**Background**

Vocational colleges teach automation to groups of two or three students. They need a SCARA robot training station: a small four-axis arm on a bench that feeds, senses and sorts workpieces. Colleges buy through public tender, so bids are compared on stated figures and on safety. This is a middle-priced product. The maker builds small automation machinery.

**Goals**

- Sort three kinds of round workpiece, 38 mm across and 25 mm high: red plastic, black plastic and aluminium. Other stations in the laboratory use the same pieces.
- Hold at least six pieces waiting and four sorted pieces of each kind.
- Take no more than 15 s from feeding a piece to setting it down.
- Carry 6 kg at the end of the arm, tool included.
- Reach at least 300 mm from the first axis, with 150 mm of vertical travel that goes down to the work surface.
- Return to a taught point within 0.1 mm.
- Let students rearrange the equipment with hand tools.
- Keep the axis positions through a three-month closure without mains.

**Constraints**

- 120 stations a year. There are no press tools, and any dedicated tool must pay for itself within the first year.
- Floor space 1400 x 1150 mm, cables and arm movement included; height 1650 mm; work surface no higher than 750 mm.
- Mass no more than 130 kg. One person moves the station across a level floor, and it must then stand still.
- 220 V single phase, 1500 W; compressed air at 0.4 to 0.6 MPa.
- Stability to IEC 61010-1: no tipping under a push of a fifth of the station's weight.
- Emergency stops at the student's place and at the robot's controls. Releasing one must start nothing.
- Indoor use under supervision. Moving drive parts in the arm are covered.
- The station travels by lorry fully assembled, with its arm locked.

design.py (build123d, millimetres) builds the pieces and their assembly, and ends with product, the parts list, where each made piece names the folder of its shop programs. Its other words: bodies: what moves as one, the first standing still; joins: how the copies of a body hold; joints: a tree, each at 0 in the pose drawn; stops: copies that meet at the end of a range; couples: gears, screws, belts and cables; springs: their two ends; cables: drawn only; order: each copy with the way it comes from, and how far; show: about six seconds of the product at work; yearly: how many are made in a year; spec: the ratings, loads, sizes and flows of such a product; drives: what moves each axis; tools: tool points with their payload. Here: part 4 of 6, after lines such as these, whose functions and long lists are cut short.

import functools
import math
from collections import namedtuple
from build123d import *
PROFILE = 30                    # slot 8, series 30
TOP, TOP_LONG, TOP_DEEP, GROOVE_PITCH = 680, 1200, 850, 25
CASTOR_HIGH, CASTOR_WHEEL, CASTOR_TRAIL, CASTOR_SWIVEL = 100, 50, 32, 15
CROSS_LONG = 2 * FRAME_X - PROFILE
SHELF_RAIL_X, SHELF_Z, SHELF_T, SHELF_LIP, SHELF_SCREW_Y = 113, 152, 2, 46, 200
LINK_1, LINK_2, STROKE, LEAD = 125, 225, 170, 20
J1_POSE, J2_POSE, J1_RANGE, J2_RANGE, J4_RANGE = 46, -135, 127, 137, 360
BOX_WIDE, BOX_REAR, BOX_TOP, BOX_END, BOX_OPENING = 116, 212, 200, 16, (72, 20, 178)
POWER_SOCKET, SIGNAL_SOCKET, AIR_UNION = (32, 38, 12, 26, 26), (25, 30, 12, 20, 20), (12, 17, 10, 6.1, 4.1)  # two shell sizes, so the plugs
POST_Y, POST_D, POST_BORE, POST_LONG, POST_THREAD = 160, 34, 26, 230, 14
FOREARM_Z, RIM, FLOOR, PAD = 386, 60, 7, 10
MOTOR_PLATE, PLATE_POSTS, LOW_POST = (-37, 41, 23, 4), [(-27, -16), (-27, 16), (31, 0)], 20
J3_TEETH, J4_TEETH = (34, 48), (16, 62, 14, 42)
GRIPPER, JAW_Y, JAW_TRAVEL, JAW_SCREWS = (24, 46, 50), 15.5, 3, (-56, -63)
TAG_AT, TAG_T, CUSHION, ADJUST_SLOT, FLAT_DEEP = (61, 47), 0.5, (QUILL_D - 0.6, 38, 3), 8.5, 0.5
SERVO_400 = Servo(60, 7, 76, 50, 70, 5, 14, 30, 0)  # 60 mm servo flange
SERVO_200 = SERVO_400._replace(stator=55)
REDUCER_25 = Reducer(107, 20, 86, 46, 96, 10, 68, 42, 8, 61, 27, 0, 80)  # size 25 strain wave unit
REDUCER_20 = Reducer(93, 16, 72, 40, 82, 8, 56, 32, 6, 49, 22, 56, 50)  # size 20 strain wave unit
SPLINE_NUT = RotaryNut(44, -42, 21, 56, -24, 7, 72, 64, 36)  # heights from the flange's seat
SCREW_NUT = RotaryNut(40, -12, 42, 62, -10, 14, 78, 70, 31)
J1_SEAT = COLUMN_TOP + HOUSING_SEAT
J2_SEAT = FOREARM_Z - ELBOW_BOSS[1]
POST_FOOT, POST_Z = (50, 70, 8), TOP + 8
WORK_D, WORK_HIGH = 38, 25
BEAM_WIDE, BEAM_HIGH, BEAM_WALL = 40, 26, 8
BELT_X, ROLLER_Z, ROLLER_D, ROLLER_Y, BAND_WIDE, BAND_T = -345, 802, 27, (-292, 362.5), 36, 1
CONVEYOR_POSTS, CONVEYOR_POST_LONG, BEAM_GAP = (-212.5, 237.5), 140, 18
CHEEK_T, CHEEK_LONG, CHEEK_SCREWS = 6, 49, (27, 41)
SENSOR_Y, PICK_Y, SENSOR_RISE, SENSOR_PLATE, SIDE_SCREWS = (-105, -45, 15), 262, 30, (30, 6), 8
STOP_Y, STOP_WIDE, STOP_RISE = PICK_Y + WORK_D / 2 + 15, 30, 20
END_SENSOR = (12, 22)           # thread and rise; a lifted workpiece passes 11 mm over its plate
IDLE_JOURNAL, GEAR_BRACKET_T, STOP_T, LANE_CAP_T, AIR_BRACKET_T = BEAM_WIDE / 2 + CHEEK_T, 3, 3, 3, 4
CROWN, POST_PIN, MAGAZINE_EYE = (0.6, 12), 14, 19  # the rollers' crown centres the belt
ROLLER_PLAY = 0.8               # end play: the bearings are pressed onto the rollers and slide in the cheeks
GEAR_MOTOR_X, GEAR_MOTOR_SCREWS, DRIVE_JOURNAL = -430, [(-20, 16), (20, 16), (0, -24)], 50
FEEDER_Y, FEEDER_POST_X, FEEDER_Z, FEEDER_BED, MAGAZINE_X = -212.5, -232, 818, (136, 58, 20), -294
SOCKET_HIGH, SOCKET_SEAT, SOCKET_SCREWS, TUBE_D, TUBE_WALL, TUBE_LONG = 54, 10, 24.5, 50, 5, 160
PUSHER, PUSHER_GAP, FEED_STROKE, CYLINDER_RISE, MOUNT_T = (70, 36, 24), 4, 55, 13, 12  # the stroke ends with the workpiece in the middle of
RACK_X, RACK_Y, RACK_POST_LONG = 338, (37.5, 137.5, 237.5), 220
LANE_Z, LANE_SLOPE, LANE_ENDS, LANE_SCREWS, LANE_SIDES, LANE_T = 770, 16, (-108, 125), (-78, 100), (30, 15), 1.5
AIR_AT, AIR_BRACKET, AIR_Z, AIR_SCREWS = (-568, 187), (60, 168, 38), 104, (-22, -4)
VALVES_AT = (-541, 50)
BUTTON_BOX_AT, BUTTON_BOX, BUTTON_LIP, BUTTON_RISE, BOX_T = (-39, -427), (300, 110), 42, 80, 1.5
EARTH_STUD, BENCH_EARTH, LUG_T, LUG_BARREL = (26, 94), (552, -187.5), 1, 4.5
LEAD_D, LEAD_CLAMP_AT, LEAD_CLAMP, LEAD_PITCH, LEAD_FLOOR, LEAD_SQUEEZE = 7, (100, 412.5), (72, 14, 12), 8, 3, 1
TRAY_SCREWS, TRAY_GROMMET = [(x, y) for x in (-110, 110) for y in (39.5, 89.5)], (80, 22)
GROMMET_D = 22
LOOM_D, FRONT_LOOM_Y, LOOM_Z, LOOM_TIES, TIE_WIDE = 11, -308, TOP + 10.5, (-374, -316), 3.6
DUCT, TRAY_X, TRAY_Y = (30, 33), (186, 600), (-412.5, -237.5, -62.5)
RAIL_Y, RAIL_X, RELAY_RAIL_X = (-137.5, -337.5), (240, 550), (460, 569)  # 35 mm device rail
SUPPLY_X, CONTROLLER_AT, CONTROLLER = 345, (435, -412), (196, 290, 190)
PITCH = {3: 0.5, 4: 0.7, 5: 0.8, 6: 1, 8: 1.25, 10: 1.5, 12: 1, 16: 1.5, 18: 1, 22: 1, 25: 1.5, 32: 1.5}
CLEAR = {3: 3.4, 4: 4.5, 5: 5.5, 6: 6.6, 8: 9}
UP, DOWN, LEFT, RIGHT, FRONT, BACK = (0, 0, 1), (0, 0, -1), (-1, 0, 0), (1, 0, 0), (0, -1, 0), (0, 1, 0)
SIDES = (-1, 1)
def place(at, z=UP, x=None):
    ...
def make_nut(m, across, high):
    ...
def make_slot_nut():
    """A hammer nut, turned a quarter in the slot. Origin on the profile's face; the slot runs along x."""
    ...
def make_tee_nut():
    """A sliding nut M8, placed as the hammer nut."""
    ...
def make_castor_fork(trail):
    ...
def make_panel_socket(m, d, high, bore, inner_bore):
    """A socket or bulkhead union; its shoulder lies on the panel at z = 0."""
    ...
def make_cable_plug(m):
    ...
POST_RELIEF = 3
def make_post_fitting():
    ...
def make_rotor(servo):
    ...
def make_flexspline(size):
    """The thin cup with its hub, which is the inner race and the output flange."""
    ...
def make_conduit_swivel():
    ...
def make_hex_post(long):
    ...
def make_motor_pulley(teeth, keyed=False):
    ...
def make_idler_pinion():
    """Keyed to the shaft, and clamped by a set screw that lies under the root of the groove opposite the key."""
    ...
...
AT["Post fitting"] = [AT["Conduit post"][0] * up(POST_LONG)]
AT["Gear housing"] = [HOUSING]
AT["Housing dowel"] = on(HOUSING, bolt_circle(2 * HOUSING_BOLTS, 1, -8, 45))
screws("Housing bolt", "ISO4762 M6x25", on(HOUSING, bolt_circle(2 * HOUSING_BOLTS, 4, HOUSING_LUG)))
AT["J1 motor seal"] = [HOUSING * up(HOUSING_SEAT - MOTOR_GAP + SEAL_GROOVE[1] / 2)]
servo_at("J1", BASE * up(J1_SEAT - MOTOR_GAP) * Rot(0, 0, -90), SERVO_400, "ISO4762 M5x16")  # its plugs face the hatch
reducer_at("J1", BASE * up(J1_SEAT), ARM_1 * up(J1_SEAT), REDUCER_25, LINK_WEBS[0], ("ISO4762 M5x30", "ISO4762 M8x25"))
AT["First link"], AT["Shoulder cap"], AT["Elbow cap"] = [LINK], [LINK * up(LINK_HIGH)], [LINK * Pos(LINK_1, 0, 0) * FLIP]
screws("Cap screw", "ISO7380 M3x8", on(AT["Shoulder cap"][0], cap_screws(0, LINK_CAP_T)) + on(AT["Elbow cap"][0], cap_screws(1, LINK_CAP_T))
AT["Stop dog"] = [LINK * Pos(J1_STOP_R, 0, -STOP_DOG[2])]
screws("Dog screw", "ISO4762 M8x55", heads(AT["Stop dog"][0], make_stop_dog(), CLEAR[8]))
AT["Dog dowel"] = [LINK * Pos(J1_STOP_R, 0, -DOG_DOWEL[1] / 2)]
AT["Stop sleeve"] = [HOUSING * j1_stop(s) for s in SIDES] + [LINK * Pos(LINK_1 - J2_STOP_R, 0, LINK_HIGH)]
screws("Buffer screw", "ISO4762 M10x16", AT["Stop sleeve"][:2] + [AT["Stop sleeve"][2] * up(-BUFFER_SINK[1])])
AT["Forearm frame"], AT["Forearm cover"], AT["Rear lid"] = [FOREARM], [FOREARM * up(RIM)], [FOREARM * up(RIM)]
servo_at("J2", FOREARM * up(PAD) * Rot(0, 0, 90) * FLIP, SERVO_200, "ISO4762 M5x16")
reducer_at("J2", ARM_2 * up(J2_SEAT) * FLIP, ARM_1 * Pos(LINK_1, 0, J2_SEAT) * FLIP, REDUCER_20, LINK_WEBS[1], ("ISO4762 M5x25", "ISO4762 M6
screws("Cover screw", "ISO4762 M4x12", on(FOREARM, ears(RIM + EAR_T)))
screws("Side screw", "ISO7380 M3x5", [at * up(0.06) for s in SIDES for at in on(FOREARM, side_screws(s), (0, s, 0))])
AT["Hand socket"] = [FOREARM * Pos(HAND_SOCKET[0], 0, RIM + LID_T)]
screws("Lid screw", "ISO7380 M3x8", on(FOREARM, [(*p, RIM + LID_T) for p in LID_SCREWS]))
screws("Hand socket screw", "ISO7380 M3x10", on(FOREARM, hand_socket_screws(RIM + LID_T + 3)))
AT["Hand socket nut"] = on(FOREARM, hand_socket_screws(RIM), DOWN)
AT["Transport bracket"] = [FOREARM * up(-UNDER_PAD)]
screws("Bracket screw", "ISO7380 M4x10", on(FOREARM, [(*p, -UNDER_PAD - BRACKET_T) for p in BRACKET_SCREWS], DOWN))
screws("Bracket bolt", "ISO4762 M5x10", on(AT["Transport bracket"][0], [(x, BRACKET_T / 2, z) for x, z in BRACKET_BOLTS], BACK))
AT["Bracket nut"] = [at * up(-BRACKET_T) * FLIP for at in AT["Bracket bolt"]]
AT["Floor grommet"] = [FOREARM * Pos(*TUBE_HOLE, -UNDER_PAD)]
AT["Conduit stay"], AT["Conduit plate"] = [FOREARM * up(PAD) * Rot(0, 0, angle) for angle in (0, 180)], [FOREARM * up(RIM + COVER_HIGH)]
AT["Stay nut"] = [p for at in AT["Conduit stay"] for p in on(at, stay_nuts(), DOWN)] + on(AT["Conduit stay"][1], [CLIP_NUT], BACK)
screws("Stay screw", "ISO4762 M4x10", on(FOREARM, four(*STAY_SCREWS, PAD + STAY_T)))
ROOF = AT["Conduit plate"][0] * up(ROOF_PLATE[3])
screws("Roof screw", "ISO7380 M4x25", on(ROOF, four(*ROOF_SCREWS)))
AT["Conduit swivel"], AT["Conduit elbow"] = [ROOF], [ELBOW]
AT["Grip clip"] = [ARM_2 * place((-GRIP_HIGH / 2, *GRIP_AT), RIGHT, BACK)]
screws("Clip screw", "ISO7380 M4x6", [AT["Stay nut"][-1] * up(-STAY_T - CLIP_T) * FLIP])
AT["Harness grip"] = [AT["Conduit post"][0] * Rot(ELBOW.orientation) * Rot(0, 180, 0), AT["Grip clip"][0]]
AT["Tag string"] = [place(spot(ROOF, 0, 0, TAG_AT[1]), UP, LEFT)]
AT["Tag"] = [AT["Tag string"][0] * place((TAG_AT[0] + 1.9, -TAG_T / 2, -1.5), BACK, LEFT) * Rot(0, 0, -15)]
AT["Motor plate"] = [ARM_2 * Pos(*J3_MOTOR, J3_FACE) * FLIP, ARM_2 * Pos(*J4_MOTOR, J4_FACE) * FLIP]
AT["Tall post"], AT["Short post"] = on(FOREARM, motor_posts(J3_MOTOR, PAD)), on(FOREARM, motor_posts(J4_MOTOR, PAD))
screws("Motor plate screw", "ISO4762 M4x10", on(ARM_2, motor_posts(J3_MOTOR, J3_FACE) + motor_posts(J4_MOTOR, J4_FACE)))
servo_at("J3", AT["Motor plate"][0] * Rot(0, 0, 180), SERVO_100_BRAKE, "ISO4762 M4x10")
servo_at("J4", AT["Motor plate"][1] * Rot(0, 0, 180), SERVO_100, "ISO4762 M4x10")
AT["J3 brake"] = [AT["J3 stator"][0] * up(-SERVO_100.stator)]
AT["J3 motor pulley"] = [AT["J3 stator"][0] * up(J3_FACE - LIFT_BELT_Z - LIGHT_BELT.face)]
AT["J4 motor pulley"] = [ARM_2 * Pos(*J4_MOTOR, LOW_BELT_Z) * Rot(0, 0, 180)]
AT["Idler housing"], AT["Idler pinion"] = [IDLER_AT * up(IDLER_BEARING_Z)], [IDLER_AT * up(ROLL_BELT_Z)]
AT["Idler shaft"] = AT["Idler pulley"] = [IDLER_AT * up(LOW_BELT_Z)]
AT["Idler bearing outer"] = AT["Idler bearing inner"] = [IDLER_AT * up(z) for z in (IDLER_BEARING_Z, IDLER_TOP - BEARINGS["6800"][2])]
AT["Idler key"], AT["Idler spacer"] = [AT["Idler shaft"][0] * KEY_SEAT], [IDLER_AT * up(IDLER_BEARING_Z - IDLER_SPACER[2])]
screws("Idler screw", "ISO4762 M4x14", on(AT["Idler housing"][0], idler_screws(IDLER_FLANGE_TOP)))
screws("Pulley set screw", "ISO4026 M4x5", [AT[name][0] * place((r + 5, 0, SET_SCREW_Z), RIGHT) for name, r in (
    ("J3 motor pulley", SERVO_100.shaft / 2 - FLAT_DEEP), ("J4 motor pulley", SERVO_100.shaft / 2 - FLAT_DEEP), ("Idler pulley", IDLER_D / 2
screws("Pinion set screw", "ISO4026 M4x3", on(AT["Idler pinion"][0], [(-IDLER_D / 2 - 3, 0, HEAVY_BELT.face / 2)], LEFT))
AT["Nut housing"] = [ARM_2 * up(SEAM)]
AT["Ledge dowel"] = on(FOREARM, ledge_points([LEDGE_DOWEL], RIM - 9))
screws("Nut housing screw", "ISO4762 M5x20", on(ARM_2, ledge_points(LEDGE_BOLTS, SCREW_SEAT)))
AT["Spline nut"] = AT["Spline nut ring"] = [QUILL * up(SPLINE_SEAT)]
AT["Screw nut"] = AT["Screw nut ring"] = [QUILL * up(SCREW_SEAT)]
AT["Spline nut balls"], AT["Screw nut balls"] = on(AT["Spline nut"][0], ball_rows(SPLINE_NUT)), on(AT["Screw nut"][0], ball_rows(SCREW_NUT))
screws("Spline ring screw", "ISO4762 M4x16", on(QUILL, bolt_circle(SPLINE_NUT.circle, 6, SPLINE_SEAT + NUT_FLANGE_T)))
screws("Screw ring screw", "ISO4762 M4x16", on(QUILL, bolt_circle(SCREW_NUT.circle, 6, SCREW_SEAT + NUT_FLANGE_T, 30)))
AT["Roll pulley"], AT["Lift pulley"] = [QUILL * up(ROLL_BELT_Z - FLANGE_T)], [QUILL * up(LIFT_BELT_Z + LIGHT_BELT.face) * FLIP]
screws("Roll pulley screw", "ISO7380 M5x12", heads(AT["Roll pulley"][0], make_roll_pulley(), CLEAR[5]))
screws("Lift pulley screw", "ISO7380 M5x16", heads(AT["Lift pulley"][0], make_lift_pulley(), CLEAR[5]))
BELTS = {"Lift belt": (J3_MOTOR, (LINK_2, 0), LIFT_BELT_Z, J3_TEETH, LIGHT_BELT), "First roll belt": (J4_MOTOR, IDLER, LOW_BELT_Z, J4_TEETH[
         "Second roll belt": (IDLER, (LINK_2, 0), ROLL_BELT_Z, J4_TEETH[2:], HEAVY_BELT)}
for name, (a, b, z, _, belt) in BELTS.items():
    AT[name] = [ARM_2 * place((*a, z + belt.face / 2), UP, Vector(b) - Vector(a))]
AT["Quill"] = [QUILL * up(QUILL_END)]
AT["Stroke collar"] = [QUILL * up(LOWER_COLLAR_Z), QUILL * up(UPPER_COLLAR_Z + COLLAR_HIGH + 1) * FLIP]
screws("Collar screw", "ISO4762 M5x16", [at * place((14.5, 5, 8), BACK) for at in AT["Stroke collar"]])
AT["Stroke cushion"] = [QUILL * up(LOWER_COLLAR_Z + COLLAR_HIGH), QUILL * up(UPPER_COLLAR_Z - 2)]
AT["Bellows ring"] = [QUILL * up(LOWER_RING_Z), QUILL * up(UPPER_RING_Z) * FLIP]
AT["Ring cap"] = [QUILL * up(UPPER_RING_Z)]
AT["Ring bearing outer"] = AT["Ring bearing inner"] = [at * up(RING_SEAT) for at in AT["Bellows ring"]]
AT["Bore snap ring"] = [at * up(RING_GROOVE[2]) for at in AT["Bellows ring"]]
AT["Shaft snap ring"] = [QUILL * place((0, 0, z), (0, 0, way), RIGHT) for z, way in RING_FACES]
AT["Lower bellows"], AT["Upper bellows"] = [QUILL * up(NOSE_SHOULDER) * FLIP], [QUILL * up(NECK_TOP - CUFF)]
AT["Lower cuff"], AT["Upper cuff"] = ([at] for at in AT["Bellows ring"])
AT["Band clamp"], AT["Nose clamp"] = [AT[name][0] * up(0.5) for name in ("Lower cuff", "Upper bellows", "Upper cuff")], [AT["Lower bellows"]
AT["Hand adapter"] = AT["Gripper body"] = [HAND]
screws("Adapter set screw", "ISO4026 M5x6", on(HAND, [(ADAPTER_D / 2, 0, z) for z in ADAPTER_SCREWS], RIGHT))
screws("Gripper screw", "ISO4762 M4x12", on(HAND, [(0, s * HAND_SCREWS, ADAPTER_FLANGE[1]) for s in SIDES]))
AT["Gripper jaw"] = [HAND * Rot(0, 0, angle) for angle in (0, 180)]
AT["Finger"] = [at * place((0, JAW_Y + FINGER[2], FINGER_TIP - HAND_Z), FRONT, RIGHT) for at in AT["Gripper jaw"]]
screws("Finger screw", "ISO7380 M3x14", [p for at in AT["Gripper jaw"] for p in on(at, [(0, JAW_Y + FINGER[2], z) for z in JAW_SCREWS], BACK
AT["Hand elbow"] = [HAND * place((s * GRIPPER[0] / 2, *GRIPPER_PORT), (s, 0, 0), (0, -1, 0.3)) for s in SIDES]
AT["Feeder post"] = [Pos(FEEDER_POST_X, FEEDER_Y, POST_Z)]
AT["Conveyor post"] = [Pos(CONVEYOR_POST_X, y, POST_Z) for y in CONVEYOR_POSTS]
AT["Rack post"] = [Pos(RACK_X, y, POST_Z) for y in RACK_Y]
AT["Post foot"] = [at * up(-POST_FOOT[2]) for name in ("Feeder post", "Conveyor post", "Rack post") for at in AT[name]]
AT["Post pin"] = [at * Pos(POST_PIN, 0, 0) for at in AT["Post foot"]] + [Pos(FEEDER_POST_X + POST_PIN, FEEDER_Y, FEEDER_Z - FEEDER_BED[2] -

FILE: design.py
screws("Post screw", "ISO10642 M8x25", [at * FLIP for at in AT["Post foot"]])
to_groove("Foot screw", "ISO7380 M6x16", [spot(at, 0, s * GROOVE_PITCH, 0) for at in AT["Post foot"] for s in SIDES], POST_FOOT[2])
AT["End cap"] += [at * up(CONVEYOR_POST_LONG) for at in AT["Conveyor post"]] + [at * up(RACK_POST_LONG) for at in AT["Rack post"]]

# feeder
FEEDER = Pos(MAGAZINE_X, FEEDER_Y, FEEDER_Z)
AT["Feeder bed"] = AT["Magazine socket"] = [FEEDER]
screws("Feeder bed screw", "ISO10642 M8x35", [Pos(FEEDER_POST_X, FEEDER_Y, FEEDER_Z)])
screws("Socket screw", "ISO4762 M4x30", on(FEEDER, [(0, s * SOCKET_SCREWS, -FEEDER_BED[2]) for s in SIDES], DOWN))
AT["Magazine sensor"] = on(FEEDER, [(0, -FEEDER_BED[1] / 2, MAGAZINE_EYE)], FRONT)
AT["Magazine tube"] = [FEEDER * up(SOCKET_HIGH - SOCKET_SEAT)]
AT["Magazine ring"] = [AT["Magazine tube"][0] * up(TUBE_LONG)]
AT["Cylinder mount"] = [FEEDER * place((BED_END, 0, 0), RIGHT, BACK)]
screws("Mount screw", "ISO4762 M5x20", heads(AT["Cylinder mount"][0], make_cylinder_mount(), CLEAR[5]))
CYLINDER = FEEDER * place((BED_END + MOUNT_T, 0, CYLINDER_RISE), LEFT, UP)
AT["Cylinder barrel"] = AT["Piston rod"] = [CYLINDER]
AT["Rod nut"] = [CYLINDER * up(ROD_OUT - 3)]
AT["Pusher"] = [FEEDER * Pos(WORK_D / 2 + PUSHER_GAP + PUSHER[0], 0, 0.5)]
AT["Cylinder elbow"] = [CYLINDER * place((10, 0, z), RIGHT, BACK) for z in CYLINDER_PORTS]
AT["Reed switch"] = [CYLINDER * up(z) * Rot(0, 0, 180) for z in (-35, PISTON_Z + 10)]

# conveyor
AT["Conveyor bed"] = [place((BELT_X, BED_Y[0], ROLLER_Z), BACK, LEFT)]
screws("Bed screw", "ISO4762 M6x30", sunk_heads("Conveyor post", POST_BOLTS, LEFT))
AT["Idle roller"], AT["Drive roller"] = ([place((BELT_X, y, ROLLER_Z), LEFT, BACK)] for y in ROLLER_Y)
AT["Cheek"] = [place((BELT_X + s * BEAM_WIDE / 2, y, ROLLER_Z), (-s, 0, 0), (0, -end, 0)) for end, y in zip(SIDES, ROLLER_Y) for s in SIDES]
AT["Roller bearing outer"] = AT["Roller bearing inner"] = [at * up(ROLLER_PLAY / 2) * FLIP for at in AT["Cheek"]]
screws("Cheek screw", "ISO7380 M5x12", [p for at in AT["Cheek"] for p in on(at, [(x, 0, -CHEEK_T) for x in CHEEK_SCREWS], DOWN)])
AT["Conveyor belt"] = [place((BELT_X, ROLLER_Y[0], ROLLER_Z), RIGHT, BACK)]
GEAR_MOTOR = place((GEAR_MOTOR_X, ROLLER_Y[1], ROLLER_Z), RIGHT, BACK)
AT["Conveyor gearbox"] = AT["Conveyor shaft"] = [GEAR_MOTOR]
AT["Conveyor motor"], AT["Motor end cap"] = (on(GEAR_MOTOR, [(x, *WORM_AXIS)], LEFT) for x in (-38, -108))
AT["Coupling"] = [GEAR_MOTOR * up(17.5)]
screws("Coupling screw", "ISO4026 M4x8", on(AT["Coupling"][0], [(12 - FLAT_DEEP, 0, z) for z in COUPLING_SCREWS], RIGHT))
AT["Gear motor bracket"] = [Pos(GEAR_MOTOR_X, ROLLER_Y[1], ROLLER_Z)]
screws("Gear motor screw", "ISO4762 M5x10", on(GEAR_MOTOR, [(*p, GEAR_BRACKET_T) for p in GEAR_MOTOR_SCREWS]))
to_groove("Motor bracket screw", "ISO7380 M6x10", [(GEAR_MOTOR_X + 20, ROLLER_Y[1] + s * GROOVE_PITCH) for s in SIDES], GEAR_BRACKET_T)
AT["Sensor plate"], AT["End sensor plate"] = ([place((BELT_X + s * BEAM_WIDE / 2, y, ROLLER_Z), (s, 0, 0), (0, s, 0)) for y in ys] for s, ys in zip(SIDES, (SENSOR_Y, [PICK_Y])))
SENSORS = {"Metal sensor": 88, "Capacitive sensor": 66, "Colour sensor": 60, "End sensor": 34}
for name, at in zip(SENSORS, AT["Sensor plate"]):
    AT[name] = [at * Pos(0, SENSOR_RISE, 0)]
AT["End sensor"] = [AT["End sensor plate"][0] * Pos(0, END_SENSOR[1], 0)]
screws("Sensor plate screw", "ISO7380 M5x12", [at * Pos(s * SIDE_SCREWS, 0, SENSOR_PLATE[1]) for at in AT["Sensor plate"] + AT["End sensor plate"] for s in SIDES])
AT["End stop"] = [Pos(BELT_X + BEAM_WIDE / 2, STOP_Y, ROLLER_Z)]
screws("End stop screw", "ISO7380 M5x10", on(AT["End stop"][0], [(STOP_T, s * SIDE_SCREWS, 0) for s in SIDES], RIGHT))

# rack
LANES = [Pos(RACK_X, y - PROFILE / 2 - LANE_T - BEAM_WIDE / 2, LANE_Z) * Rot(0, LANE_SLOPE, 0) for y in RACK_Y]
LANE_HALF = BEAM_WIDE / 2 + LANE_T
AT["Lane beam"] = [at * place((LANE_ENDS[0], 0, 0), RIGHT, BACK) for at in LANES]
AT["Lane side"] = [at * place((0, y, 0), FRONT, RIGHT) for at in LANES for y in (LANE_T - LANE_HALF, LANE_HALF)]
AT["Lane cap"] = [at * place((u, 0, 0), (s, 0, 0), (0, s, 0)) for at in LANES for s, u in zip(SIDES, LANE_ENDS)]
screws("Lane side screw", "ISO7380 M5x8", [at * place((u, s * LANE_HALF, 0), (0, s, 0)) for at in LANES for u in LANE_SCREWS for s in SIDES])
screws("Lane cap screw", "ISO7380 M3x10", [p for at in AT["Lane cap"] for p in on(at, [(*q, LANE_CAP_T) for q in LANE_CAP_SCREWS])])
screws("Lane bolt", "ISO7380 M6x50", [at * place((0, -LANE_HALF, 0), FRONT) for at in LANES])
AT["Rack nut"] = [place((RACK_X, y - PROFILE / 2, LANE_Z), FRONT, UP) for y in RACK_Y]
for name, at in zip(("Red workpiece", "Black workpiece", "Metal workpiece"), LANES):
    AT[name] = [at * Pos(LANE_ENDS[1] - WORK_D / 2, 0, BEAM_HIGH / 2)]

# air
AIR = Pos(*AIR_AT, TOP)
AIR_UNIT = AIR * Pos(*REGULATOR, AIR_Z)
AT["Air bracket"], AT["Regulator"], AT["Regulator ring"], AT["Lubricator"] = [AIR], [AIR_UNIT], [AIR_UNIT * up(22)], [AIR_UNIT * Pos(20, 0, 0)]
AT["Gauge dial"], AT["Bowl"] = [AIR_UNIT * place((0, -36, 0), FRONT, RIGHT)], on(AIR_UNIT, [(0, 0, -18), (40, 0, -18)])
to_groove("Air bracket screw", "ISO7380 M6x12", [spot(AIR, *p, 0) for p in AIR_FOOT_SCREWS], AIR_BRACKET_T)
screws("Regulator screw", "ISO7380 M4x10", on(AIR, [(x, 0, AIR_Z) for x in AIR_SCREWS], BACK))
VALVES = Pos(*VALVES_AT, TOP)
AT["Manifold"], AT["Feed valve"], AT["Hand valve"] = [VALVES], *([VALVES * Pos(0, s * 13, 22)] for s in SIDES)
AT["Valve coil"] = [at * Pos(x, 0, 0) for at in AT["Feed valve"] + AT["Hand valve"] for x in (-31, 41)]
to_groove("Manifold screw", "ISO7380 M6x16", [spot(VALVES, 0, s * 1.5 * GROOVE_PITCH, 0) for s in SIDES], 8)

# controls
BUTTONS = Pos(*BUTTON_BOX_AT, TOP)
AT["Button tray"] = AT["Button panel"] = [BUTTONS]
to_groove("Tray screw", "ISO7380 M6x10", [spot(BUTTONS, *p, 0) for p in TRAY_SCREWS], BOX_T)
screws("Button panel screw", "ISO7380 M3x6", on(BUTTONS, [(x, BUTTON_BOX[1], z) for x, z in BOX_SCREWS], BACK))
AT["Tray nut"] = [at * up(-2 * BOX_T) * FLIP for at in AT["Button panel screw"]]
AT["Earth stud"] = [BUTTONS * Pos(*EARTH_STUD, BOX_HIGH) * FLIP]
AT["Panel earth lug"], AT["Earth nut"] = [AT["Earth stud"][0] * up(BOX_T)], [AT["Earth stud"][0] * up(BOX_T + LUG_T)]
AT["Tray grommet"] = [BUTTONS * place((s * BUTTON_BOX[0] / 2, *TRAY_GROMMET), (-s, 0, 0)) for s in SIDES]
AT["Legend plate"] = [BUTTONS * at for at in button_places()]
AT["Legend card"] = [at * Pos(0, 25, 0.7) for at in AT["Legend plate"]]
SWITCHES = [at * up(1.5) for at in AT["Legend plate"]]
AT["Button"], AT["Stop button"], AT["Button nut"] = SWITCHES[:-1], SWITCHES[-1:], [at * up(-BOX_T) * FLIP for at in AT["Legend plate"]]
BUTTON_CAPS = ("Green cap", "Red cap", "White cap", "Yellow cap", "Stop mushroom")
for name, at in zip(BUTTON_CAPS, SWITCHES):
    AT[name] = [at * up(4)]
TRAY_MID = sum(TRAY_X) / 2
DUCTS = {"Long": TRAY_X[1] - TRAY_X[0], "Middle": TRAY_X[1] - TRAY_X[0] - 2 * DUCT[0], "Side": TRAY_Y[2] - TRAY_Y[0] - DUCT[0]}
LONG_TEES = tuple(s * (DUCTS["Long"] - DUCT[0]) / 2 for s in SIDES)
AT["Long duct"], AT["Middle duct"] = [Pos(TRAY_MID, y, TOP) * Rot(0, 0, 90 + s * 90) for s, y in zip(SIDES, TRAY_Y[::2])], [Pos(TRAY_MID, TRAY_Y[1], TOP)]
AT["Side duct"] = [Pos(x - s * DUCT[0] / 2, (TRAY_Y[0] + TRAY_Y[2]) / 2, TOP) * Rot(0, 0, s * 90) for s, x in zip(SIDES, TRAY_X)]
for name in DUCTS:
    AT[f"{name} duct lid"] = [at * up(DUCT[1]) for at in AT[f"{name} duct"]]
to_groove("Duct screw", "ISO7380 M6x10", [spot(at, s * 100, 0, 0) for name in DUCTS for at in AT[f"{name} duct"] for s in SIDES], 1.5)

AT["Device rail"], AT["Relay rail"] = ([Pos(xs[0], y, TOP)] for xs, y in zip((RAIL_X, RELAY_RAIL_X), RAIL_Y))
to_groove("Rail screw", "ISO7380 M6x8", [(x, y) for xs, y in zip((RAIL_X, RELAY_RAIL_X), RAIL_Y) for x in rail_screws(xs)], 1)
for name, x in DEVICE_X.items():
    AT[name] = [Pos(x, RAIL_Y[0], TOP)]
AT["Main lever"], AT["Control lever"] = [AT["Main breaker"][0] * Pos(0, -8, BREAKER[2])], [AT["Control breaker"][0] * Pos(0, -8, BREAKER[2])]
AT["Contactor plunger"], AT["PLC flap"] = [AT["Contactor"][0] * up(CONTACTOR[2])], [AT["PLC"][0] * Pos(-14, 6, PLC[2])]
for name, x in RELAY_X.items():
    AT[name] = [Pos(x, RAIL_Y[1], TOP)]
AT["Relay"] = [at * up(RELAY_SOCKET[2]) for at in AT["Relay socket"]]
AT["Power supply"] = [Pos(SUPPLY_X, RAIL_Y[1], TOP)]
to_groove("Supply screw", "ISO7380 M6x10", [(SUPPLY_X + x, RAIL_Y[1]) for x in (-113, 106)], 2)
AT["Bench earth lug"] = [Pos(*BENCH_EARTH, TOP) * Rot(0, 0, 180)]
AT["Lead clamp floor"], AT["Lead clamp"] = [Pos(*LEAD_CLAMP_AT, TOP)], [Pos(*LEAD_CLAMP_AT, TOP + LEAD_FLOOR)]
to_groove("Earth screw", "ISO7380 M6x8", [BENCH_EARTH], LUG_T)
to_groove("Lead clamp screw", "ISO4762 M6x20", [spot(AT["Lead clamp"][0], *p) for p in LEAD_CLAMP_SCREWS], LEAD_CLAMP[2])
CABINET = Pos(*CONTROLLER_AT, SHELF_Z)
FASCIA = CABINET * place((0, 0, 0), FRONT, RIGHT)
AT["Controller case"], AT["Controller panel"] = [CABINET], [FASCIA]
AT["Controller key"] = on(FASCIA, [(x, y, 3) for x, y in ((4, 160), (33, 160), (-25, 133), (4, 133), (33, 133), (-25, 109), (4, 109), (33, 109))])
AT["Controller port"] = on(FASCIA, [(-59, 70, 3), (-22, 70, 3)])
AT["Stop collar"], AT["Controller mushroom"] = [FASCIA * Pos(72, 148, 3)], [FASCIA * Pos(72, 148, 3)]
AT["Mains plug"] = [place((470, 20, SHELF_Z), BACK, LEFT)]
TIES = [(-445, -325), (-242, -325), (-503, -275), (-495, -100), (-278, 400), (-175, 400), (-200, 325), (-308, 200), (-312, -100), (142, 250), (143, 100)]
AT["Tie mount"] = [Pos(x, y, TOP) for x, y in TIES]
AT["Cable tie"] = [place((x - TIE_WIDE / 2, FRONT_LOOM_Y, LOOM_Z), RIGHT, UP) for x in LOOM_TIES]


# ---------------------------------------------------------------- materials and bought units
PROFILE_ALLOY, ALLOY, SHEET_ALLOY, CAST = "aluminium 6063-T6", "aluminium 6061-T6", "aluminium 5052-H32", "aluminium A356"
SHEET_STEEL, PLATE_STEEL, STAINLESS, ACETAL = "steel DC01", "mild steel S235", "stainless steel 304", "acetal (POM)"
IVORY, YELLOW, BLACK, GREY, DUCT_GREY, OFF_WHITE = "#dfe2d3 paint", "#d08f12 paint", "black plastic", "#6d757b plastic", "#a3adb0 plastic", "#e6e8e4 plastic"
CASTOR, RIGID_CASTOR = "braked swivel castor 50 with M8 stem, 50 kg", "braked rigid castor 50 with M8 stem, 50 kg"
SLOT_NUT, TEE_NUT = "hammer nut M6 for slot 8, with leaf spring", "sliding nut M8 for slot 8, with spring ball"
J1_SERVO = "AC servo motor 200 V 400 W, 1.3 N m, with oil seal and absolute encoder"
J2_SERVO = "AC servo motor 200 V 200 W, 0.64 N m, with oil seal and absolute encoder"
J3_SERVO = "AC servo motor 200 V 100 W, 0.32 N m, with 24 V brake and absolute encoder"
J4_SERVO = "AC servo motor 200 V 100 W, 0.32 N m, with absolute encoder"
J1_REDUCER = "strain wave reducer size 25, 80:1, with crossed roller bearing"
J2_REDUCER = "strain wave reducer size 20, 50:1, with crossed roller bearing"
BALL_SCREW = "ball screw 20 x 20 for 3600 rpm on a hollow splined shaft, with rotary nut in an angular contact ball bearing"
BALL_SPLINE = "rotary ball spline nut 20 in an angular contact ball bearing"
SWIVEL, AIR_ELBOW = "swivelling conduit elbow M32", "push-in throttle elbow M5"
GRIPPER_UNIT, FEED_CYLINDER = "parallel gripper with air cylinder, bore 16, stroke 6", "air cylinder ISO 6432, bore 16, stroke 55, with two reed sensors 24 V"
LOWER_BOOT, UPPER_BOOT = "round bellows 86, cuffs 54 and 75", "round bellows 86, cuffs 54"
GEAR_MOTOR_UNIT = "DC worm gear motor 24 V 15 W, 60 rpm"
AIR_SET, LEAD_GRIP = "air service unit: regulator valve with gauge and oiler, 1 MPa", "strain relief cable clamp for three 7 mm leads"
VALVE_SET = "manifold with two double solenoid valves 24 V 2 W: one 5/3 with exhausted centre, one bistable 5/2"
PUSH_BUTTON, LEGEND, WIRING_DUCT = "push button switch 22 mm, 250 V 6 A", "legend holder for 22 mm buttons", "slotted wiring duct 30 x 35 with lid"
STOP_BUTTON = "latching emergency stop switch 22 mm, two breaking contacts, 250 V 6 A"
MAIN_BREAKER = "circuit breaker with overcurrent and residual current trips (RCBO), 2 poles, 230 V C10 A, 30 mA"
CONTROL_BREAKER = "circuit breaker, 1 pole and neutral, 230 V 4 A"
CONTACTOR_UNIT, RELAY_UNIT = "contactor 230 V 12 A with mirror contact, coil 24 V", "plug-in relay 24 V 5 A with socket"
PLC_UNIT, CONTROLLER_UNIT = "compact PLC 24 V, 32 points", "four-axis robot controller 220 V 1 kVA"


def made(folder, material, finish, **more):
    return {"folder": folder, "material": material, "finish": finish, **more}


def bought(name, finish=None, material=None, grams=None, **more):
    return {"bought": name, **({"finish": finish, "material": material, "grams": grams} if finish else {}), **more}


def thread(male, m, start, end, pitch=None):
    return {"male": male, "d": m, "pitch": pitch or PITCH[m], "from": start, "to": end}


def threads_of(part):
    return [thread(h.kind == "stud", h.d, h.at, tuple(Vector(h.at) - Vector(h.out) * h.depth), h.pitch) for h in part.holes if h.kind.startswith(("tap", "stud"))]


POST_THREADS = [thread(True, 32, (0, 0, -10), (0, 0, -POST_RELIEF)), thread(True, 32, (0, 0, POST_LONG + POST_RELIEF), (0, 0, POST_LONG + POST_THREAD))]
BASE_THREADS = [thread(False, 32, (0, POST_Y, BOX_TOP + 3), (0, POST_Y, BOX_TOP - 7))]


PIECES = {
    "Left foot rail": made("left_foot_rail", PROFILE_ALLOY, "aluminium"),
    "Right foot rail": made("right_foot_rail", PROFILE_ALLOY, "aluminium"),
    "Leg": made("leg", PROFILE_ALLOY, "aluminium"),
    "Mirrored leg": made("mirrored_leg", PROFILE_ALLOY, "aluminium"),
    "Left bearer": made("left_bearer", PROFILE_ALLOY, "aluminium"),
    "Right bearer": made("right_bearer", PROFILE_ALLOY, "aluminium"),
    "Cross rail": made("cross_rail", PROFILE_ALLOY, "aluminium"),
    "Apron rail": made("apron_rail", PROFILE_ALLOY, "aluminium"),
    "Shelf rail": made("shelf_rail", PROFILE_ALLOY, "aluminium"),
    "Edge rail": made("edge_rail", PROFILE_ALLOY, "aluminium"),
    "Top plank": made("top_plank", PROFILE_ALLOY, "aluminium"),
    "Arm plank": made("arm_plank", PROFILE_ALLOY, "aluminium"),
    "Edge plank": made("edge_plank", PROFILE_ALLOY, "aluminium"),
    "Apron": made("apron", SHEET_ALLOY, "#d5dcdc paint"),
    "Shelf": made("shelf", SHEET_STEEL, "#6f7780 paint"),
    "Angle bracket": made("angle_bracket", SHEET_STEEL, "zinc steel"),
    "Castor fork": bought(CASTOR, "zinc steel", "steel", 130, threads=threads_of(make_castor_fork(CASTOR_TRAIL))),
    "Rigid castor fork": bought(RIGID_CASTOR, "zinc steel", "steel", 110, threads=threads_of(make_castor_fork(0))),
    "Castor nut": bought(TEE_NUT, "zinc steel", "steel", 13, threads=threads_of(make_tee_nut())),
    "Bearer nut": bought(TEE_NUT, "zinc steel", "steel", 13, threads=threads_of(make_tee_nut())),
    "Castor wheel": bought(CASTOR, "black plastic", "PA6", 45),
    "Rigid castor wheel": bought(RIGID_CASTOR, "black plastic", "PA6", 45),
    "Wide end cap": bought("profile end cap 30 x 60", BLACK, "PA6", 6),
    "End cap": bought("profile end cap 30 x 30", BLACK, "PA6", 3),
    "Edge strip": bought(f"slot 8 cover strip, {TOP_DEEP} long", BLACK, "PVC", 20),
    "Leg strip": bought(f"slot 8 cover strip, {LEG_STRIP:g} long", BLACK, "PVC", 9),
    "Rail strip": bought(f"slot 8 cover strip, {CROSS_LONG} long", BLACK, "PVC", 26),
    "Frame nut": bought(SLOT_NUT, "zinc steel", "steel", 4, threads=threads_of(make_slot_nut())),
    "Groove nut": bought(SLOT_NUT, "zinc steel", "steel", 4, threads=threads_of(make_slot_nut())),
    "Rack nut": bought(SLOT_NUT, "zinc steel", "steel", 4, threads=threads_of(make_slot_nut())),
    "Mounting plate": made("mounting_plate", ALLOY, "#232a3c paint"),
    "Base dowel": bought("ISO2338 6x16"),
    "Base": made("base", CAST, IVORY, threads=BASE_THREADS),
    "Support plate": made("support_plate", SHEET_STEEL, YELLOW),
    "Support bar": made("support_bar", ALLOY, "black paint"),
    "Hatch": made("hatch", SHEET_ALLOY, IVORY),
    "Rear panel": made("rear_panel", SHEET_STEEL, IVORY),
    "Power socket": bought("circular power socket M32, 19 pins, keyed, 250 V 10 A", "nickel", "brass", 80, threads=threads_of(make_panel_socket(*POWER_SOCKET))),
    "Power socket nut": bought("lock nut M32 x 1.5", "nickel", "brass", 10, threads=threads_of(make_nut(32, 36, 4))),
    "Power plug": bought("circular power plug M32, 19 sockets, keyed, 250 V 10 A", "nickel", "zinc", 110, threads=threads_of(make_cable_plug(POWER_SOCKET[0]))),
    "Panel socket": bought("circular signal socket M25, 37 poles, keyed, shielded, 50 V 3 A", "nickel", "brass", 50, threads=threads_of(make_panel_socket(*SIGNAL_SOCKET))),
    "Socket nut": bought("lock nut M25 x 1.5", "nickel", "brass", 7, threads=threads_of(make_nut(25, 29, 4))),
    "Cable plug": bought("circular signal plug M25, 37 poles, keyed, shielded, 50 V 3 A", "nickel", "zinc", 70, threads=threads_of(make_cable_plug(SIGNAL_SOCKET[0]))),
    "Air union": bought("push-in bulkhead reducer, 6 to 4 mm tube", "nickel", "brass", 18, threads=threads_of(make_panel_socket(*AIR_UNION))),
    "Union nut": bought("lock nut M12 x 1", "nickel", "brass", 2, threads=threads_of(make_nut(12, 15, 3))),
    "Battery holder": made("battery_holder", "PA12", "white plastic"),
    "Encoder cell": bought("ER14505 primary cell 3.6 V with lead and plug", "#7a3fa0 plastic", "steel", 18),
    "Battery board": made("battery_board", "FR4", "green"),
    "Holder screw": bought("TAPPING 2.9x9.5"),
    "Board screw": bought("TAPPING 2.9x9.5"),
    "Conduit post": made("conduit_post", ALLOY, IVORY, threads=POST_THREADS),
    "Post fitting": bought("conduit fitting M32 x 1.5, female", GREY, "PA6", 30, threads=threads_of(make_post_fitting())),
    "Harness grip": bought("slit multi-hole strain relief insert 26", "black rubber", "rubber NBR", 5),
    "Grip clip": bought("P-clip 26, 10 wide", "zinc steel", "steel", 11),
    "Gear housing": made("gear_housing", ALLOY, IVORY),
    "Housing dowel": bought("ISO2338 5x14"),
    "J1 motor seal": bought("ORING 54x1.5"),
    "Stop sleeve": bought("rubber buffer sleeve 15 x 25 x 8, 90 Shore A", "black rubber", "rubber NBR", 3),
    "J1 stator": bought(J1_SERVO, "black paint", "steel", 950),
    "J1 rotor": bought(J1_SERVO, "steel", "steel", 350, threads=threads_of(make_rotor(SERVO_400))),
    "J1 encoder": bought(J1_SERVO, BLACK, "PBT-GF30", 100),
    "J1 circular spline": bought(J1_REDUCER, "steel", "steel", 880),
    "J1 cross rollers": bought(J1_REDUCER, "steel", "steel", 50),
    "J1 flexspline": bought(J1_REDUCER, "steel", "steel", 400, threads=threads_of(make_flexspline(REDUCER_25))),
    "J1 wave generator": bought(J1_REDUCER, "steel", "steel", 170),
    "J1 shaft seal": bought(J1_REDUCER, "black rubber", "rubber NBR", 4),
    "J1 O-ring": bought("ORING 78x2"),
    "First link": made("first_link", CAST, IVORY),
    "Shoulder cap": made("shoulder_cap", SHEET_ALLOY, IVORY),
    "Elbow cap": made("elbow_cap", SHEET_ALLOY, IVORY),
    "Stop dog": made("stop_dog", PLATE_STEEL, IVORY),
    "Dog dowel": bought("ISO2338 8x20"),
    "Forearm frame": made("forearm_frame", CAST, IVORY),
    "J2 stator": bought(J2_SERVO, "black paint", "steel", 590),
    "J2 rotor": bought(J2_SERVO, "steel", "steel", 220, threads=threads_of(make_rotor(SERVO_200))),
    "J2 encoder": bought(J2_SERVO, BLACK, "PBT-GF30", 100),
    "J2 circular spline": bought(J2_REDUCER, "steel", "steel", 590),
    "J2 cross rollers": bought(J2_REDUCER, "steel", "steel", 40),
    "J2 flexspline": bought(J2_REDUCER, "steel", "steel", 250, threads=threads_of(make_flexspline(REDUCER_20))),
    "J2 wave generator": bought(J2_REDUCER, "steel", "steel", 100),
    "J2 shaft seal": bought(J2_REDUCER, "black rubber", "rubber NBR", 3),
    "J2 O-ring": bought("ORING 64x2"),
    "Forearm cover": made("forearm_cover", "PC-ABS V0", "#dfe2d3 plastic"),
    "Conduit stay": made("conduit_stay", SHEET_STEEL, "zinc steel"),
    "Stay nut": bought("CLINCH M4"),
    "Conduit plate": made("conduit_plate", ALLOY, IVORY),
    "Rear lid": made("rear_lid", SHEET_STEEL, IVORY),
    "Hand socket": bought("hand signal socket, 20 poles, keyed", BLACK, "PBT-GF30", 15),
    "Hand socket nut": bought("ISO10511 M3"),
    "Bracket nut": bought("ISO7040 M5"),
    "Transport bracket": made("transport_bracket", SHEET_STEEL, YELLOW),
    "Floor grommet": bought("grommet 14", "black rubber", "rubber", 2),
    "Conduit swivel": bought(SWIVEL, "#9aa3ab plastic", "PA6", 35, threads=threads_of(make_conduit_swivel())),
    "Conduit elbow": bought(SWIVEL, GREY, "PA6", 45),
    "Tag string": bought("cotton twine 0.8", "white", "cotton", 0.1),
    "Tag": made("tag", "card", "white"),
    "Tall post": bought("hexagon spacer M4 x 50, male and female", "zinc steel", "steel", 15, threads=threads_of(make_hex_post(RIM - PAD))),
    "Short post": bought("hexagon spacer M4 x 20, male and female", "zinc steel", "steel", 6, threads=threads_of(make_hex_post(LOW_POST))),
    "Motor plate": made("motor_plate", PLATE_STEEL, "zinc steel"),
    "J3 stator": bought(J3_SERVO, "black paint", "steel", 370),
    "J3 rotor": bought(J3_SERVO, "steel", "steel", 120),
    "J3 brake": bought(J3_SERVO, "steel", "steel", 200),
    "J3 encoder": bought(J3_SERVO, BLACK, "PBT-GF30", 50),
    "J4 stator": bought(J4_SERVO, "black paint", "steel", 380),
    "J4 rotor": bought(J4_SERVO, "steel", "steel", 110),
    "J4 encoder": bought(J4_SERVO, BLACK, "PBT-GF30", 50),
    "J3 motor pulley": bought("toothed pulley 3GT, 34 teeth, bore 8 with keyway", "aluminium", "aluminium", 28, threads=threads_of(make_motor_pulley(J3_TEETH[0], True))),
    "J4 motor pulley": bought("toothed pulley 3GT, 16 teeth, bore 8", "aluminium", "aluminium", 7, threads=threads_of(make_motor_pulley(J4_TEETH[0]))),
    "Idler pinion": bought("toothed pulley 5GT, 14 teeth, bore 10 with keyway and tapped hole M4", "steel", "steel", 30, threads=threads_of(make_idler_pinion())),
    "Idler key": bought("parallel key DIN 6885 A 3 x 3 x 28", "steel", "steel", 2),
    "Idler spacer": bought("spacer sleeve 10 x 12.6 x 14", "steel", "steel", 5),
    "Idler pulley": made("idler_pulley", ALLOY, "aluminium"),
    "Idler shaft": made("idler_shaft", "stainless steel 303", "stainless steel"),
    "Idler housing": made("idler_housing", ALLOY, "aluminium"),
    "Idler bearing outer": bought("BEARING 6800"),
    "Idler bearing inner": bought("BEARING 6800"),
    "Nut housing": made("nut_housing", ALLOY, "aluminium"),
    "Ledge dowel": bought("ISO2338 4x16"),
    "Spline nut": bought(BALL_SPLINE, "steel", "steel", 470, threads=threads_of(make_rotary_nut(SPLINE_NUT, True))),
    "Spline nut ring": bought(BALL_SPLINE, "steel", "steel", 230),
    "Spline nut balls": bought(BALL_SPLINE, "chrome", "steel", 8),
    "Screw nut balls": bought(BALL_SCREW, "chrome", "steel", 8),
    "Screw nut": bought(BALL_SCREW, "steel", "steel", 380, threads=threads_of(make_rotary_nut(SCREW_NUT, False))),
    "Screw nut ring": bought(BALL_SCREW, "steel", "steel", 380),
    "Quill": bought(BALL_SCREW, "chrome", "steel", 730),
    "Roll pulley": made("roll_pulley", ALLOY, "aluminium"),
    "Lift pulley": made("lift_pulley", ALLOY, "aluminium"),
    "Lift belt": bought("toothed belt 438-3GT-9", "black rubber", "rubber CR", 10),
    "First roll belt": bought("toothed belt 264-3GT-9", "black rubber", "rubber CR", 6),
    "Second roll belt": bought("toothed belt 320-5GT-12", "black rubber", "rubber CR", 16),
    "Stroke collar": bought("slit clamp collar 20 x 40 x 15", "blackened steel", "steel", 95, threads=threads_of(make_stroke_collar())),
    "Stroke cushion": made("stroke_cushion", "rubber NBR", "black rubber"),
    "Bellows ring": made("bellows_ring", ALLOY, "aluminium"),
    "Ring cap": made("ring_cap", ACETAL, BLACK),
    "Ring bearing outer": bought("BEARING 6804"),
    "Ring bearing inner": bought("BEARING 6804"),
    "Shaft snap ring": bought("snap ring SW 20", "blackened steel", "spring steel", 1, flexible=True),
    "Bore snap ring": bought("snap ring SB 32", "blackened steel", "spring steel", 2.4, flexible=True),
    "Lower bellows": bought(LOWER_BOOT, "#dcdcae rubber", "silicone", 70),
    "Lower cuff": bought(LOWER_BOOT, "#dcdcae rubber", "silicone", 2.5),
    "Upper bellows": bought(UPPER_BOOT, "#e9ebe2 rubber", "silicone", 70),

    "Upper cuff": bought(UPPER_BOOT, "#e9ebe2 rubber", "silicone", 2.5),
    "Band clamp": bought("band clamp 57", "stainless steel", "stainless steel", 7),
    "Nose clamp": bought("band clamp 78", "stainless steel", "stainless steel", 9),
    "Hand adapter": made("hand_adapter", ALLOY, "aluminium"),
    "Gripper body": bought(GRIPPER_UNIT, "aluminium", "aluminium", 105, threads=threads_of(make_gripper_body())),
    "Gripper jaw": bought(GRIPPER_UNIT, "steel", "steel", 10, threads=threads_of(make_gripper_jaw())),
    "Finger": made("finger", ALLOY, "#b3121f paint"),
    "Hand elbow": bought(AIR_ELBOW, "nickel", "brass", 6, threads=threads_of(make_air_elbow())),
    "Post foot": made("post_foot", ALLOY, "aluminium"),
    "Post pin": bought("ISO2338 8x14"),
    "Feeder post": made("feeder_post", PROFILE_ALLOY, "aluminium"),
    "Conveyor post": made("conveyor_post", PROFILE_ALLOY, "aluminium"),
    "Rack post": made("rack_post", PROFILE_ALLOY, "aluminium"),
    "Feeder bed": made("feeder_bed", ALLOY, "aluminium"),
    "Magazine socket": made("magazine_socket", ALLOY, "aluminium"),
    "Magazine sensor": bought("miniature photoelectric sensor M5 x 0.5, 24 V", "nickel", "brass", 5, threads=threads_of(make_magazine_sensor())),
    "Magazine tube": made("magazine_tube", "acrylic", "#c4cacd plastic"),
    "Magazine ring": made("magazine_ring", ALLOY, "aluminium"),
    "Cylinder mount": made("cylinder_mount", ALLOY, "aluminium"),
    "Cylinder barrel": bought(FEED_CYLINDER, "stainless steel", "stainless steel", 75, threads=threads_of(make_cylinder_barrel())),
    "Piston rod": bought(FEED_CYLINDER, "chrome", "stainless steel", 30, threads=threads_of(make_piston_rod())),
    "Rod nut": bought("ISO4035 M6"),
    "Pusher": made("pusher", ACETAL, "#262b33 plastic"),
    "Cylinder elbow": bought(AIR_ELBOW, BLACK, "brass", 6, threads=threads_of(make_air_elbow())),
    "Reed switch": bought(FEED_CYLINDER, "light grey plastic", "PA6", 5),
    "Conveyor bed": made("conveyor_bed", PROFILE_ALLOY, "aluminium"),
    "Idle roller": made("idle_roller", "stainless steel 303", "stainless steel"),
    "Drive roller": made("drive_roller", "stainless steel 303", "stainless steel"),
    "Cheek": made("cheek", ALLOY, "aluminium"),
    "Roller bearing outer": bought("BEARING 688"),
    "Roller bearing inner": bought("BEARING 688"),
    "Conveyor belt": bought("endless elastic flat belt 36 x 1 x 1360, fitted with 3% stretch", "#d9d6c3 rubber", "TPU", 60),
    "Conveyor gearbox": bought(GEAR_MOTOR_UNIT, "zinc", "zinc", 330, threads=threads_of(make_conveyor_gearbox())),
    "Conveyor motor": bought(GEAR_MOTOR_UNIT, "black paint", "steel", 480),
    "Motor end cap": bought(GEAR_MOTOR_UNIT, "zinc", "zinc", 80),
    "Conveyor shaft": bought(GEAR_MOTOR_UNIT, "steel", "steel", 50),
    "Coupling": bought("flexible shaft coupling 25 x 33, bores 8", "black paint", "aluminium", 35, threads=threads_of(make_coupling())),
    "Gear motor bracket": made("gear_motor_bracket", SHEET_STEEL, "zinc steel"),
    "Sensor plate": made("sensor_plate", ALLOY, "aluminium"),
    "End sensor plate": made("end_sensor_plate", ALLOY, "aluminium"),
    "Metal sensor": bought("inductive sensor M18 for all metals, range 8 mm, 24 V", "nickel", "brass", 60, threads=threads_of(make_sensor(SENSORS["Metal sensor"]))),
    "Capacitive sensor": bought("capacitive sensor M18, 24 V", BLACK, "PBT-GF30", 35, threads=threads_of(make_sensor(SENSORS["Capacitive sensor"]))),
    "Colour sensor": bought("photoelectric contrast sensor M18, 24 V", BLACK, "PBT-GF30", 35, threads=threads_of(make_sensor(SENSORS["Colour sensor"]))),
    "End sensor": bought("photoelectric sensor M12, short, 24 V", "nickel", "brass", 15, threads=threads_of(make_sensor(SENSORS["End sensor"], END_SENSOR[0]))),
    "End stop": made("end_stop", STAINLESS, "stainless steel"),
    "Lane beam": made("lane_beam", PROFILE_ALLOY, "aluminium"),
    "Lane side": made("lane_side", STAINLESS, "stainless steel"),
    "Lane cap": made("lane_cap", ACETAL, BLACK),
    "Red workpiece": made("plastic_workpiece", ACETAL, "#e00f35 plastic"),
    "Black workpiece": made("plastic_workpiece", ACETAL, BLACK),
    "Metal workpiece": made("metal_workpiece", ALLOY, "aluminium"),
    "Air bracket": made("air_bracket", STAINLESS, "stainless steel"),
    "Regulator": bought(AIR_SET, BLACK, "zinc", 210, threads=threads_of(make_regulator())),
    "Regulator ring": bought(AIR_SET, "#c2143c plastic", "acetal", 6),
    "Gauge dial": bought(AIR_SET, "white paint", "aluminium", 3),
    "Lubricator": bought(AIR_SET, "#dfe1de paint", "zinc", 150),
    "Bowl": bought(AIR_SET, "clear", "PC", 14),
    "Manifold": bought(VALVE_SET, "aluminium", "aluminium", 230),
    "Feed valve": bought(VALVE_SET, "aluminium", "aluminium", 60),
    "Hand valve": bought(VALVE_SET, "aluminium", "aluminium", 60),
    "Valve coil": bought(VALVE_SET, BLACK, "PA6", 55),
    "Button tray": made("button_tray", SHEET_STEEL, "#c3c2bd paint"),
    "Button panel": made("button_panel", SHEET_STEEL, "#c3c2bd paint"),
    "Tray nut": bought("CLINCH M3"),
    "Earth stud": bought("STUD M4x10"),
    "Earth nut": bought("ISO10511 M4"),
    "Panel earth lug": bought("toothed earth ring terminal M4", "nickel", "brass", 1),
    "Bench earth lug": bought("toothed earth ring terminal M6", "nickel", "brass", 2),
    "Lead clamp": bought(LEAD_GRIP, BLACK, "PA6", 8),
    "Lead clamp floor": bought(LEAD_GRIP, BLACK, "PA6", 3),
    "Tray grommet": bought(f"grommet {GROMMET_D}", "black rubber", "rubber", 2),
    "Legend plate": bought(LEGEND, BLACK, "ABS", 2),
    "Legend card": bought(LEGEND, "white plastic", "ABS", 0.3),
    "Button": bought(PUSH_BUTTON, "chrome", "zinc", 45, threads=threads_of(make_button())),
    "Stop button": bought(STOP_BUTTON, "chrome", "zinc", 55, threads=threads_of(make_button())),
    "Button nut": bought("lock nut M22 x 1", "nickel", "brass", 6, threads=threads_of(make_nut(22, 26, 4))),
    "Green cap": bought(PUSH_BUTTON, "#3fd98a plastic", "PC", 2),
    "Red cap": bought(PUSH_BUTTON, "#c8101c plastic", "PC", 2),
    "White cap": bought(PUSH_BUTTON, "white plastic", "PC", 2),
    "Yellow cap": bought(PUSH_BUTTON, "#f0a81c plastic", "PC", 2),
    "Stop mushroom": bought(STOP_BUTTON, "#c8101c plastic", "PC", 9),
    "Long duct": bought(WIRING_DUCT, DUCT_GREY, "PVC", 75),
    "Middle duct": bought(WIRING_DUCT, DUCT_GREY, "PVC", 64),
    "Side duct": bought(WIRING_DUCT, DUCT_GREY, "PVC", 58),
    "Long duct lid": bought(WIRING_DUCT, DUCT_GREY, "PVC", 35),
    "Middle duct lid": bought(WIRING_DUCT, DUCT_GREY, "PVC", 30),
    "Side duct lid": bought(WIRING_DUCT, DUCT_GREY, "PVC", 27),
    "Device rail": bought("top hat rail 35 x 7.5, 310 long", "zinc steel", "steel", 105),
    "Relay rail": bought("top hat rail 35 x 7.5, 109 long", "zinc steel", "steel", 37),
    "Main breaker": bought(MAIN_BREAKER, OFF_WHITE, "PA6 V0", 210),
    "Main lever": bought(MAIN_BREAKER, BLACK, "PA6 V0", 4),
    "Contactor": bought(CONTACTOR_UNIT, OFF_WHITE, "PA6 V0", 320),
    "Contactor plunger": bought(CONTACTOR_UNIT, BLACK, "PA6 V0", 2),
    "Control breaker": bought(CONTROL_BREAKER, OFF_WHITE, "PA6 V0", 105),
    "Control lever": bought(CONTROL_BREAKER, BLACK, "PA6 V0", 2),
    "PLC": bought(PLC_UNIT, "#dddccb plastic", "ABS V0", 640),
    "PLC flap": bought(PLC_UNIT, BLACK, "PC V0", 7),
    "Terminal block": bought("terminal block, 4 poles and 3 earth poles, 500 V 24 A", "#4a4440 plastic", "PA6 V0", 70),
    "Relay socket": bought(RELAY_UNIT, "#2b3550 plastic", "PA6 V0", 45),
    "Relay": bought(RELAY_UNIT, "#b9c8dc plastic", "PC V0", 35),
    "Safety relay": bought("two-channel safety relay 24 V 6 A with monitored reset, three instant contacts and one delayed 1 s", "#b9c8dc plastic", "PA6 V0", 310),
    "Link terminals": bought("terminal block, 6 poles, two pairs of them bridged, 500 V 24 A", "#4a4440 plastic", "PA6 V0", 50),
    "Power supply": bought("enclosed power supply 220 V to 24 V, 150 W, with fuse", "zinc steel", "aluminium", 720),
    "Controller case": bought(CONTROLLER_UNIT, "#c4c6b8 paint", "steel", 8700),
    "Controller panel": bought(CONTROLLER_UNIT, "#161c2e plastic", "ABS V0", 200),
    "Controller key": bought(CONTROLLER_UNIT, "#8794ad plastic", "ABS V0", 1),
    "Controller port": bought(CONTROLLER_UNIT, "nickel", "zinc", 20),
    "Stop collar": bought(CONTROLLER_UNIT, "#e3b71e plastic", "ABS V0", 8),
    "Controller mushroom": bought(CONTROLLER_UNIT, "#c8101c plastic", "PC", 9),
    "Mains plug": bought("mains plug with earth, 250 V 10 A", BLACK, "PVC", 35),
    "Tie mount": bought("self-adhesive cable tie mount 20 x 20", "white plastic", "PA6", 1),
    "Cable tie": bought("cable tie 3.6 x 100", "black plastic", "PA6", 0.3, flexible=True),
    **{name: bought(size) for name, size in SCREWS.items()},
}


def copies(*names):
    """All copies of these pieces; a name with a number is that one copy."""
    return [c for name in names for c in ([f"{name}-{k + 1}" for k in range(len(AT[name]))] if name in AT else [name])]


def where(copy):
    name, _, number = copy.rpartition("-")
    return AT[name][int(number) - 1]


def heading(frame, way=UP):
    return tuple(round(v, 5) for v in (frame * Pos(way)).position - frame.position)


# ---------------------------------------------------------------- motion
BODIES = {
    "bench": [],
    "J1 rotor": copies("J1 rotor", "J1 wave generator", "J1 cam screw"),
    "first link": copies("First link", "J1 flexspline", "J2 flexspline", "J1 output bolt", "J2 output bolt", "Shoulder cap", "Elbow cap", "Cap screw", "Stop dog", "Dog screw", "Dog dowel",
                         "Buffer screw-3", "Stop sleeve-3"),
    "forearm": copies("Forearm frame", "Forearm cover", "Cover screw", "Side screw", "Rear lid", "Lid screw", "Hand socket", "Hand socket screw", "Transport bracket", "Bracket screw",
                      "Bracket bolt", "Bracket nut", "Hand socket nut", "Harness grip-2", "Floor grommet", "J2 stator", "J2 encoder", "J2 motor screw", "J2 circular spline", "J2 cross rollers", "J2 shaft seal", "J2 O-ring",
                      "J2 reducer screw", "Tall post", "Short post", "Motor plate", "Motor plate screw", "J3 stator", "J3 brake", "J3 encoder", "J3 motor screw", "J4 stator", "J4 encoder",
                      "J4 motor screw", "Idler housing", "Idler bearing outer", "Idler screw", "Nut housing", "Ledge dowel", "Nut housing screw", "Spline nut ring", "Spline nut balls", "Spline ring screw",
                      "Screw nut ring", "Screw nut balls", "Screw ring screw", *BELTS, "Lower bellows", "Upper bellows", "Nose clamp", "Band clamp-2",
                      "Conduit stay", "Stay nut", "Stay screw", "Grip clip", "Clip screw", "Conduit plate", "Roof screw", "Conduit swivel"),
    "J2 rotor": copies("J2 rotor", "J2 wave generator", "J2 cam screw"),
    "J3 rotor": copies("J3 rotor", "J3 motor pulley", "Pulley set screw-1"),
    "J4 rotor": copies("J4 rotor", "J4 motor pulley", "Pulley set screw-2"),
    "idler": copies("Idler shaft", "Idler bearing inner", "Idler pinion", "Idler pulley", "Idler key", "Idler spacer", "Pulley set screw-3", "Pinion set screw"),
    "screw nut": copies("Screw nut", "Lift pulley", "Lift pulley screw"),
    "spline nut": copies("Spline nut", "Roll pulley", "Roll pulley screw"),
    "quill": copies("Quill", "Stroke collar", "Collar screw", "Stroke cushion", "Ring bearing inner", "Shaft snap ring", "Hand adapter", "Adapter set screw", "Gripper body", "Gripper screw", "Hand elbow"),
    "lower ring": ["Bellows ring-1", "Ring bearing outer-1", "Bore snap ring-1", "Lower cuff-1", "Band clamp-1"],
    "upper ring": ["Bellows ring-2", "Ring bearing outer-2", "Bore snap ring-2", "Upper cuff-1", "Band clamp-3", "Ring cap-1"],
    "near jaw": ["Gripper jaw-1", "Finger-1", "Finger screw-1", "Finger screw-2"],
    "far jaw": ["Gripper jaw-2", "Finger-2", "Finger screw-3", "Finger screw-4"],
    "conduit elbow": copies("Conduit elbow", "Tag", "Tag string"),
    "pusher": copies("Piston rod", "Rod nut", "Pusher"),
    "drive roller": copies("Drive roller", "Coupling", "Coupling screw", "Conveyor shaft", "Roller bearing inner-3", "Roller bearing inner-4"),
    "idle roller": copies("Idle roller", "Roller bearing inner-1", "Roller bearing inner-2"),
}


def joint(name, kind, parent, child, frame, way=UP, **more):
    return {"name": name, "type": kind, "on": parent, "moves": child, "at": spot(frame, 0, 0, 0), "axis": heading(frame, way), **more}


JOINTS = [
    joint("J1", "hinge", "bench", "first link", BASE * up(J1_SEAT + REDUCER_25.cup + 8), range=[-J1_RANGE - J1_POSE, J1_RANGE - J1_POSE]),
    joint("J2", "hinge", "first link", "forearm", ARM_2 * up(J2_SEAT - REDUCER_20.cup - 8), range=[-J2_RANGE - J2_POSE, J2_RANGE - J2_POSE]),
    joint("J4", "hinge", "forearm", "spline nut", AT["Spline nut"][0], range=[-J4_RANGE, J4_RANGE]),
    joint("J3", "slide", "spline nut", "quill", AT["Spline nut"][0], range=[-STROKE, 0]),
    *(joint(f"{axis} motor", "hinge", body, f"{axis} rotor", AT[f"{axis} rotor"][0] * up(-5), way)
      for axis, body, way in (("J1", "bench", UP), ("J2", "forearm", DOWN), ("J3", "forearm", DOWN), ("J4", "forearm", DOWN))),
    joint("idler", "hinge", "forearm", "idler", AT["Idler housing"][0]),
    joint("screw nut", "hinge", "forearm", "screw nut", AT["Screw nut"][0]),
    joint("lower ring", "hinge", "quill", "lower ring", AT["Ring bearing inner"][0]),
    joint("upper ring", "hinge", "quill", "upper ring", AT["Ring bearing inner"][1], DOWN),
    # The conduit turns this elbow toward its post, 214 degrees each way from where it stands with the arm straight; it has no stop of its own
    joint("conduit swivel", "hinge", "forearm", "conduit elbow", ROOF * up(22)),
    *(joint(name, "slide", "quill", name, at * Pos(0, JAW_Y - 4, 4 - GRIPPER[2]), FRONT, range=[0, JAW_TRAVEL]) for name, at in zip(("near jaw", "far jaw"), AT["Gripper jaw"])),
    joint("feed", "slide", "bench", "pusher", CYLINDER, range=[0, FEED_STROKE]),
    joint("conveyor", "hinge", "bench", "drive roller", AT["Drive roller"][0]),
    joint("idle roller", "hinge", "bench", "idle roller", AT["Idle roller"][0]),
]
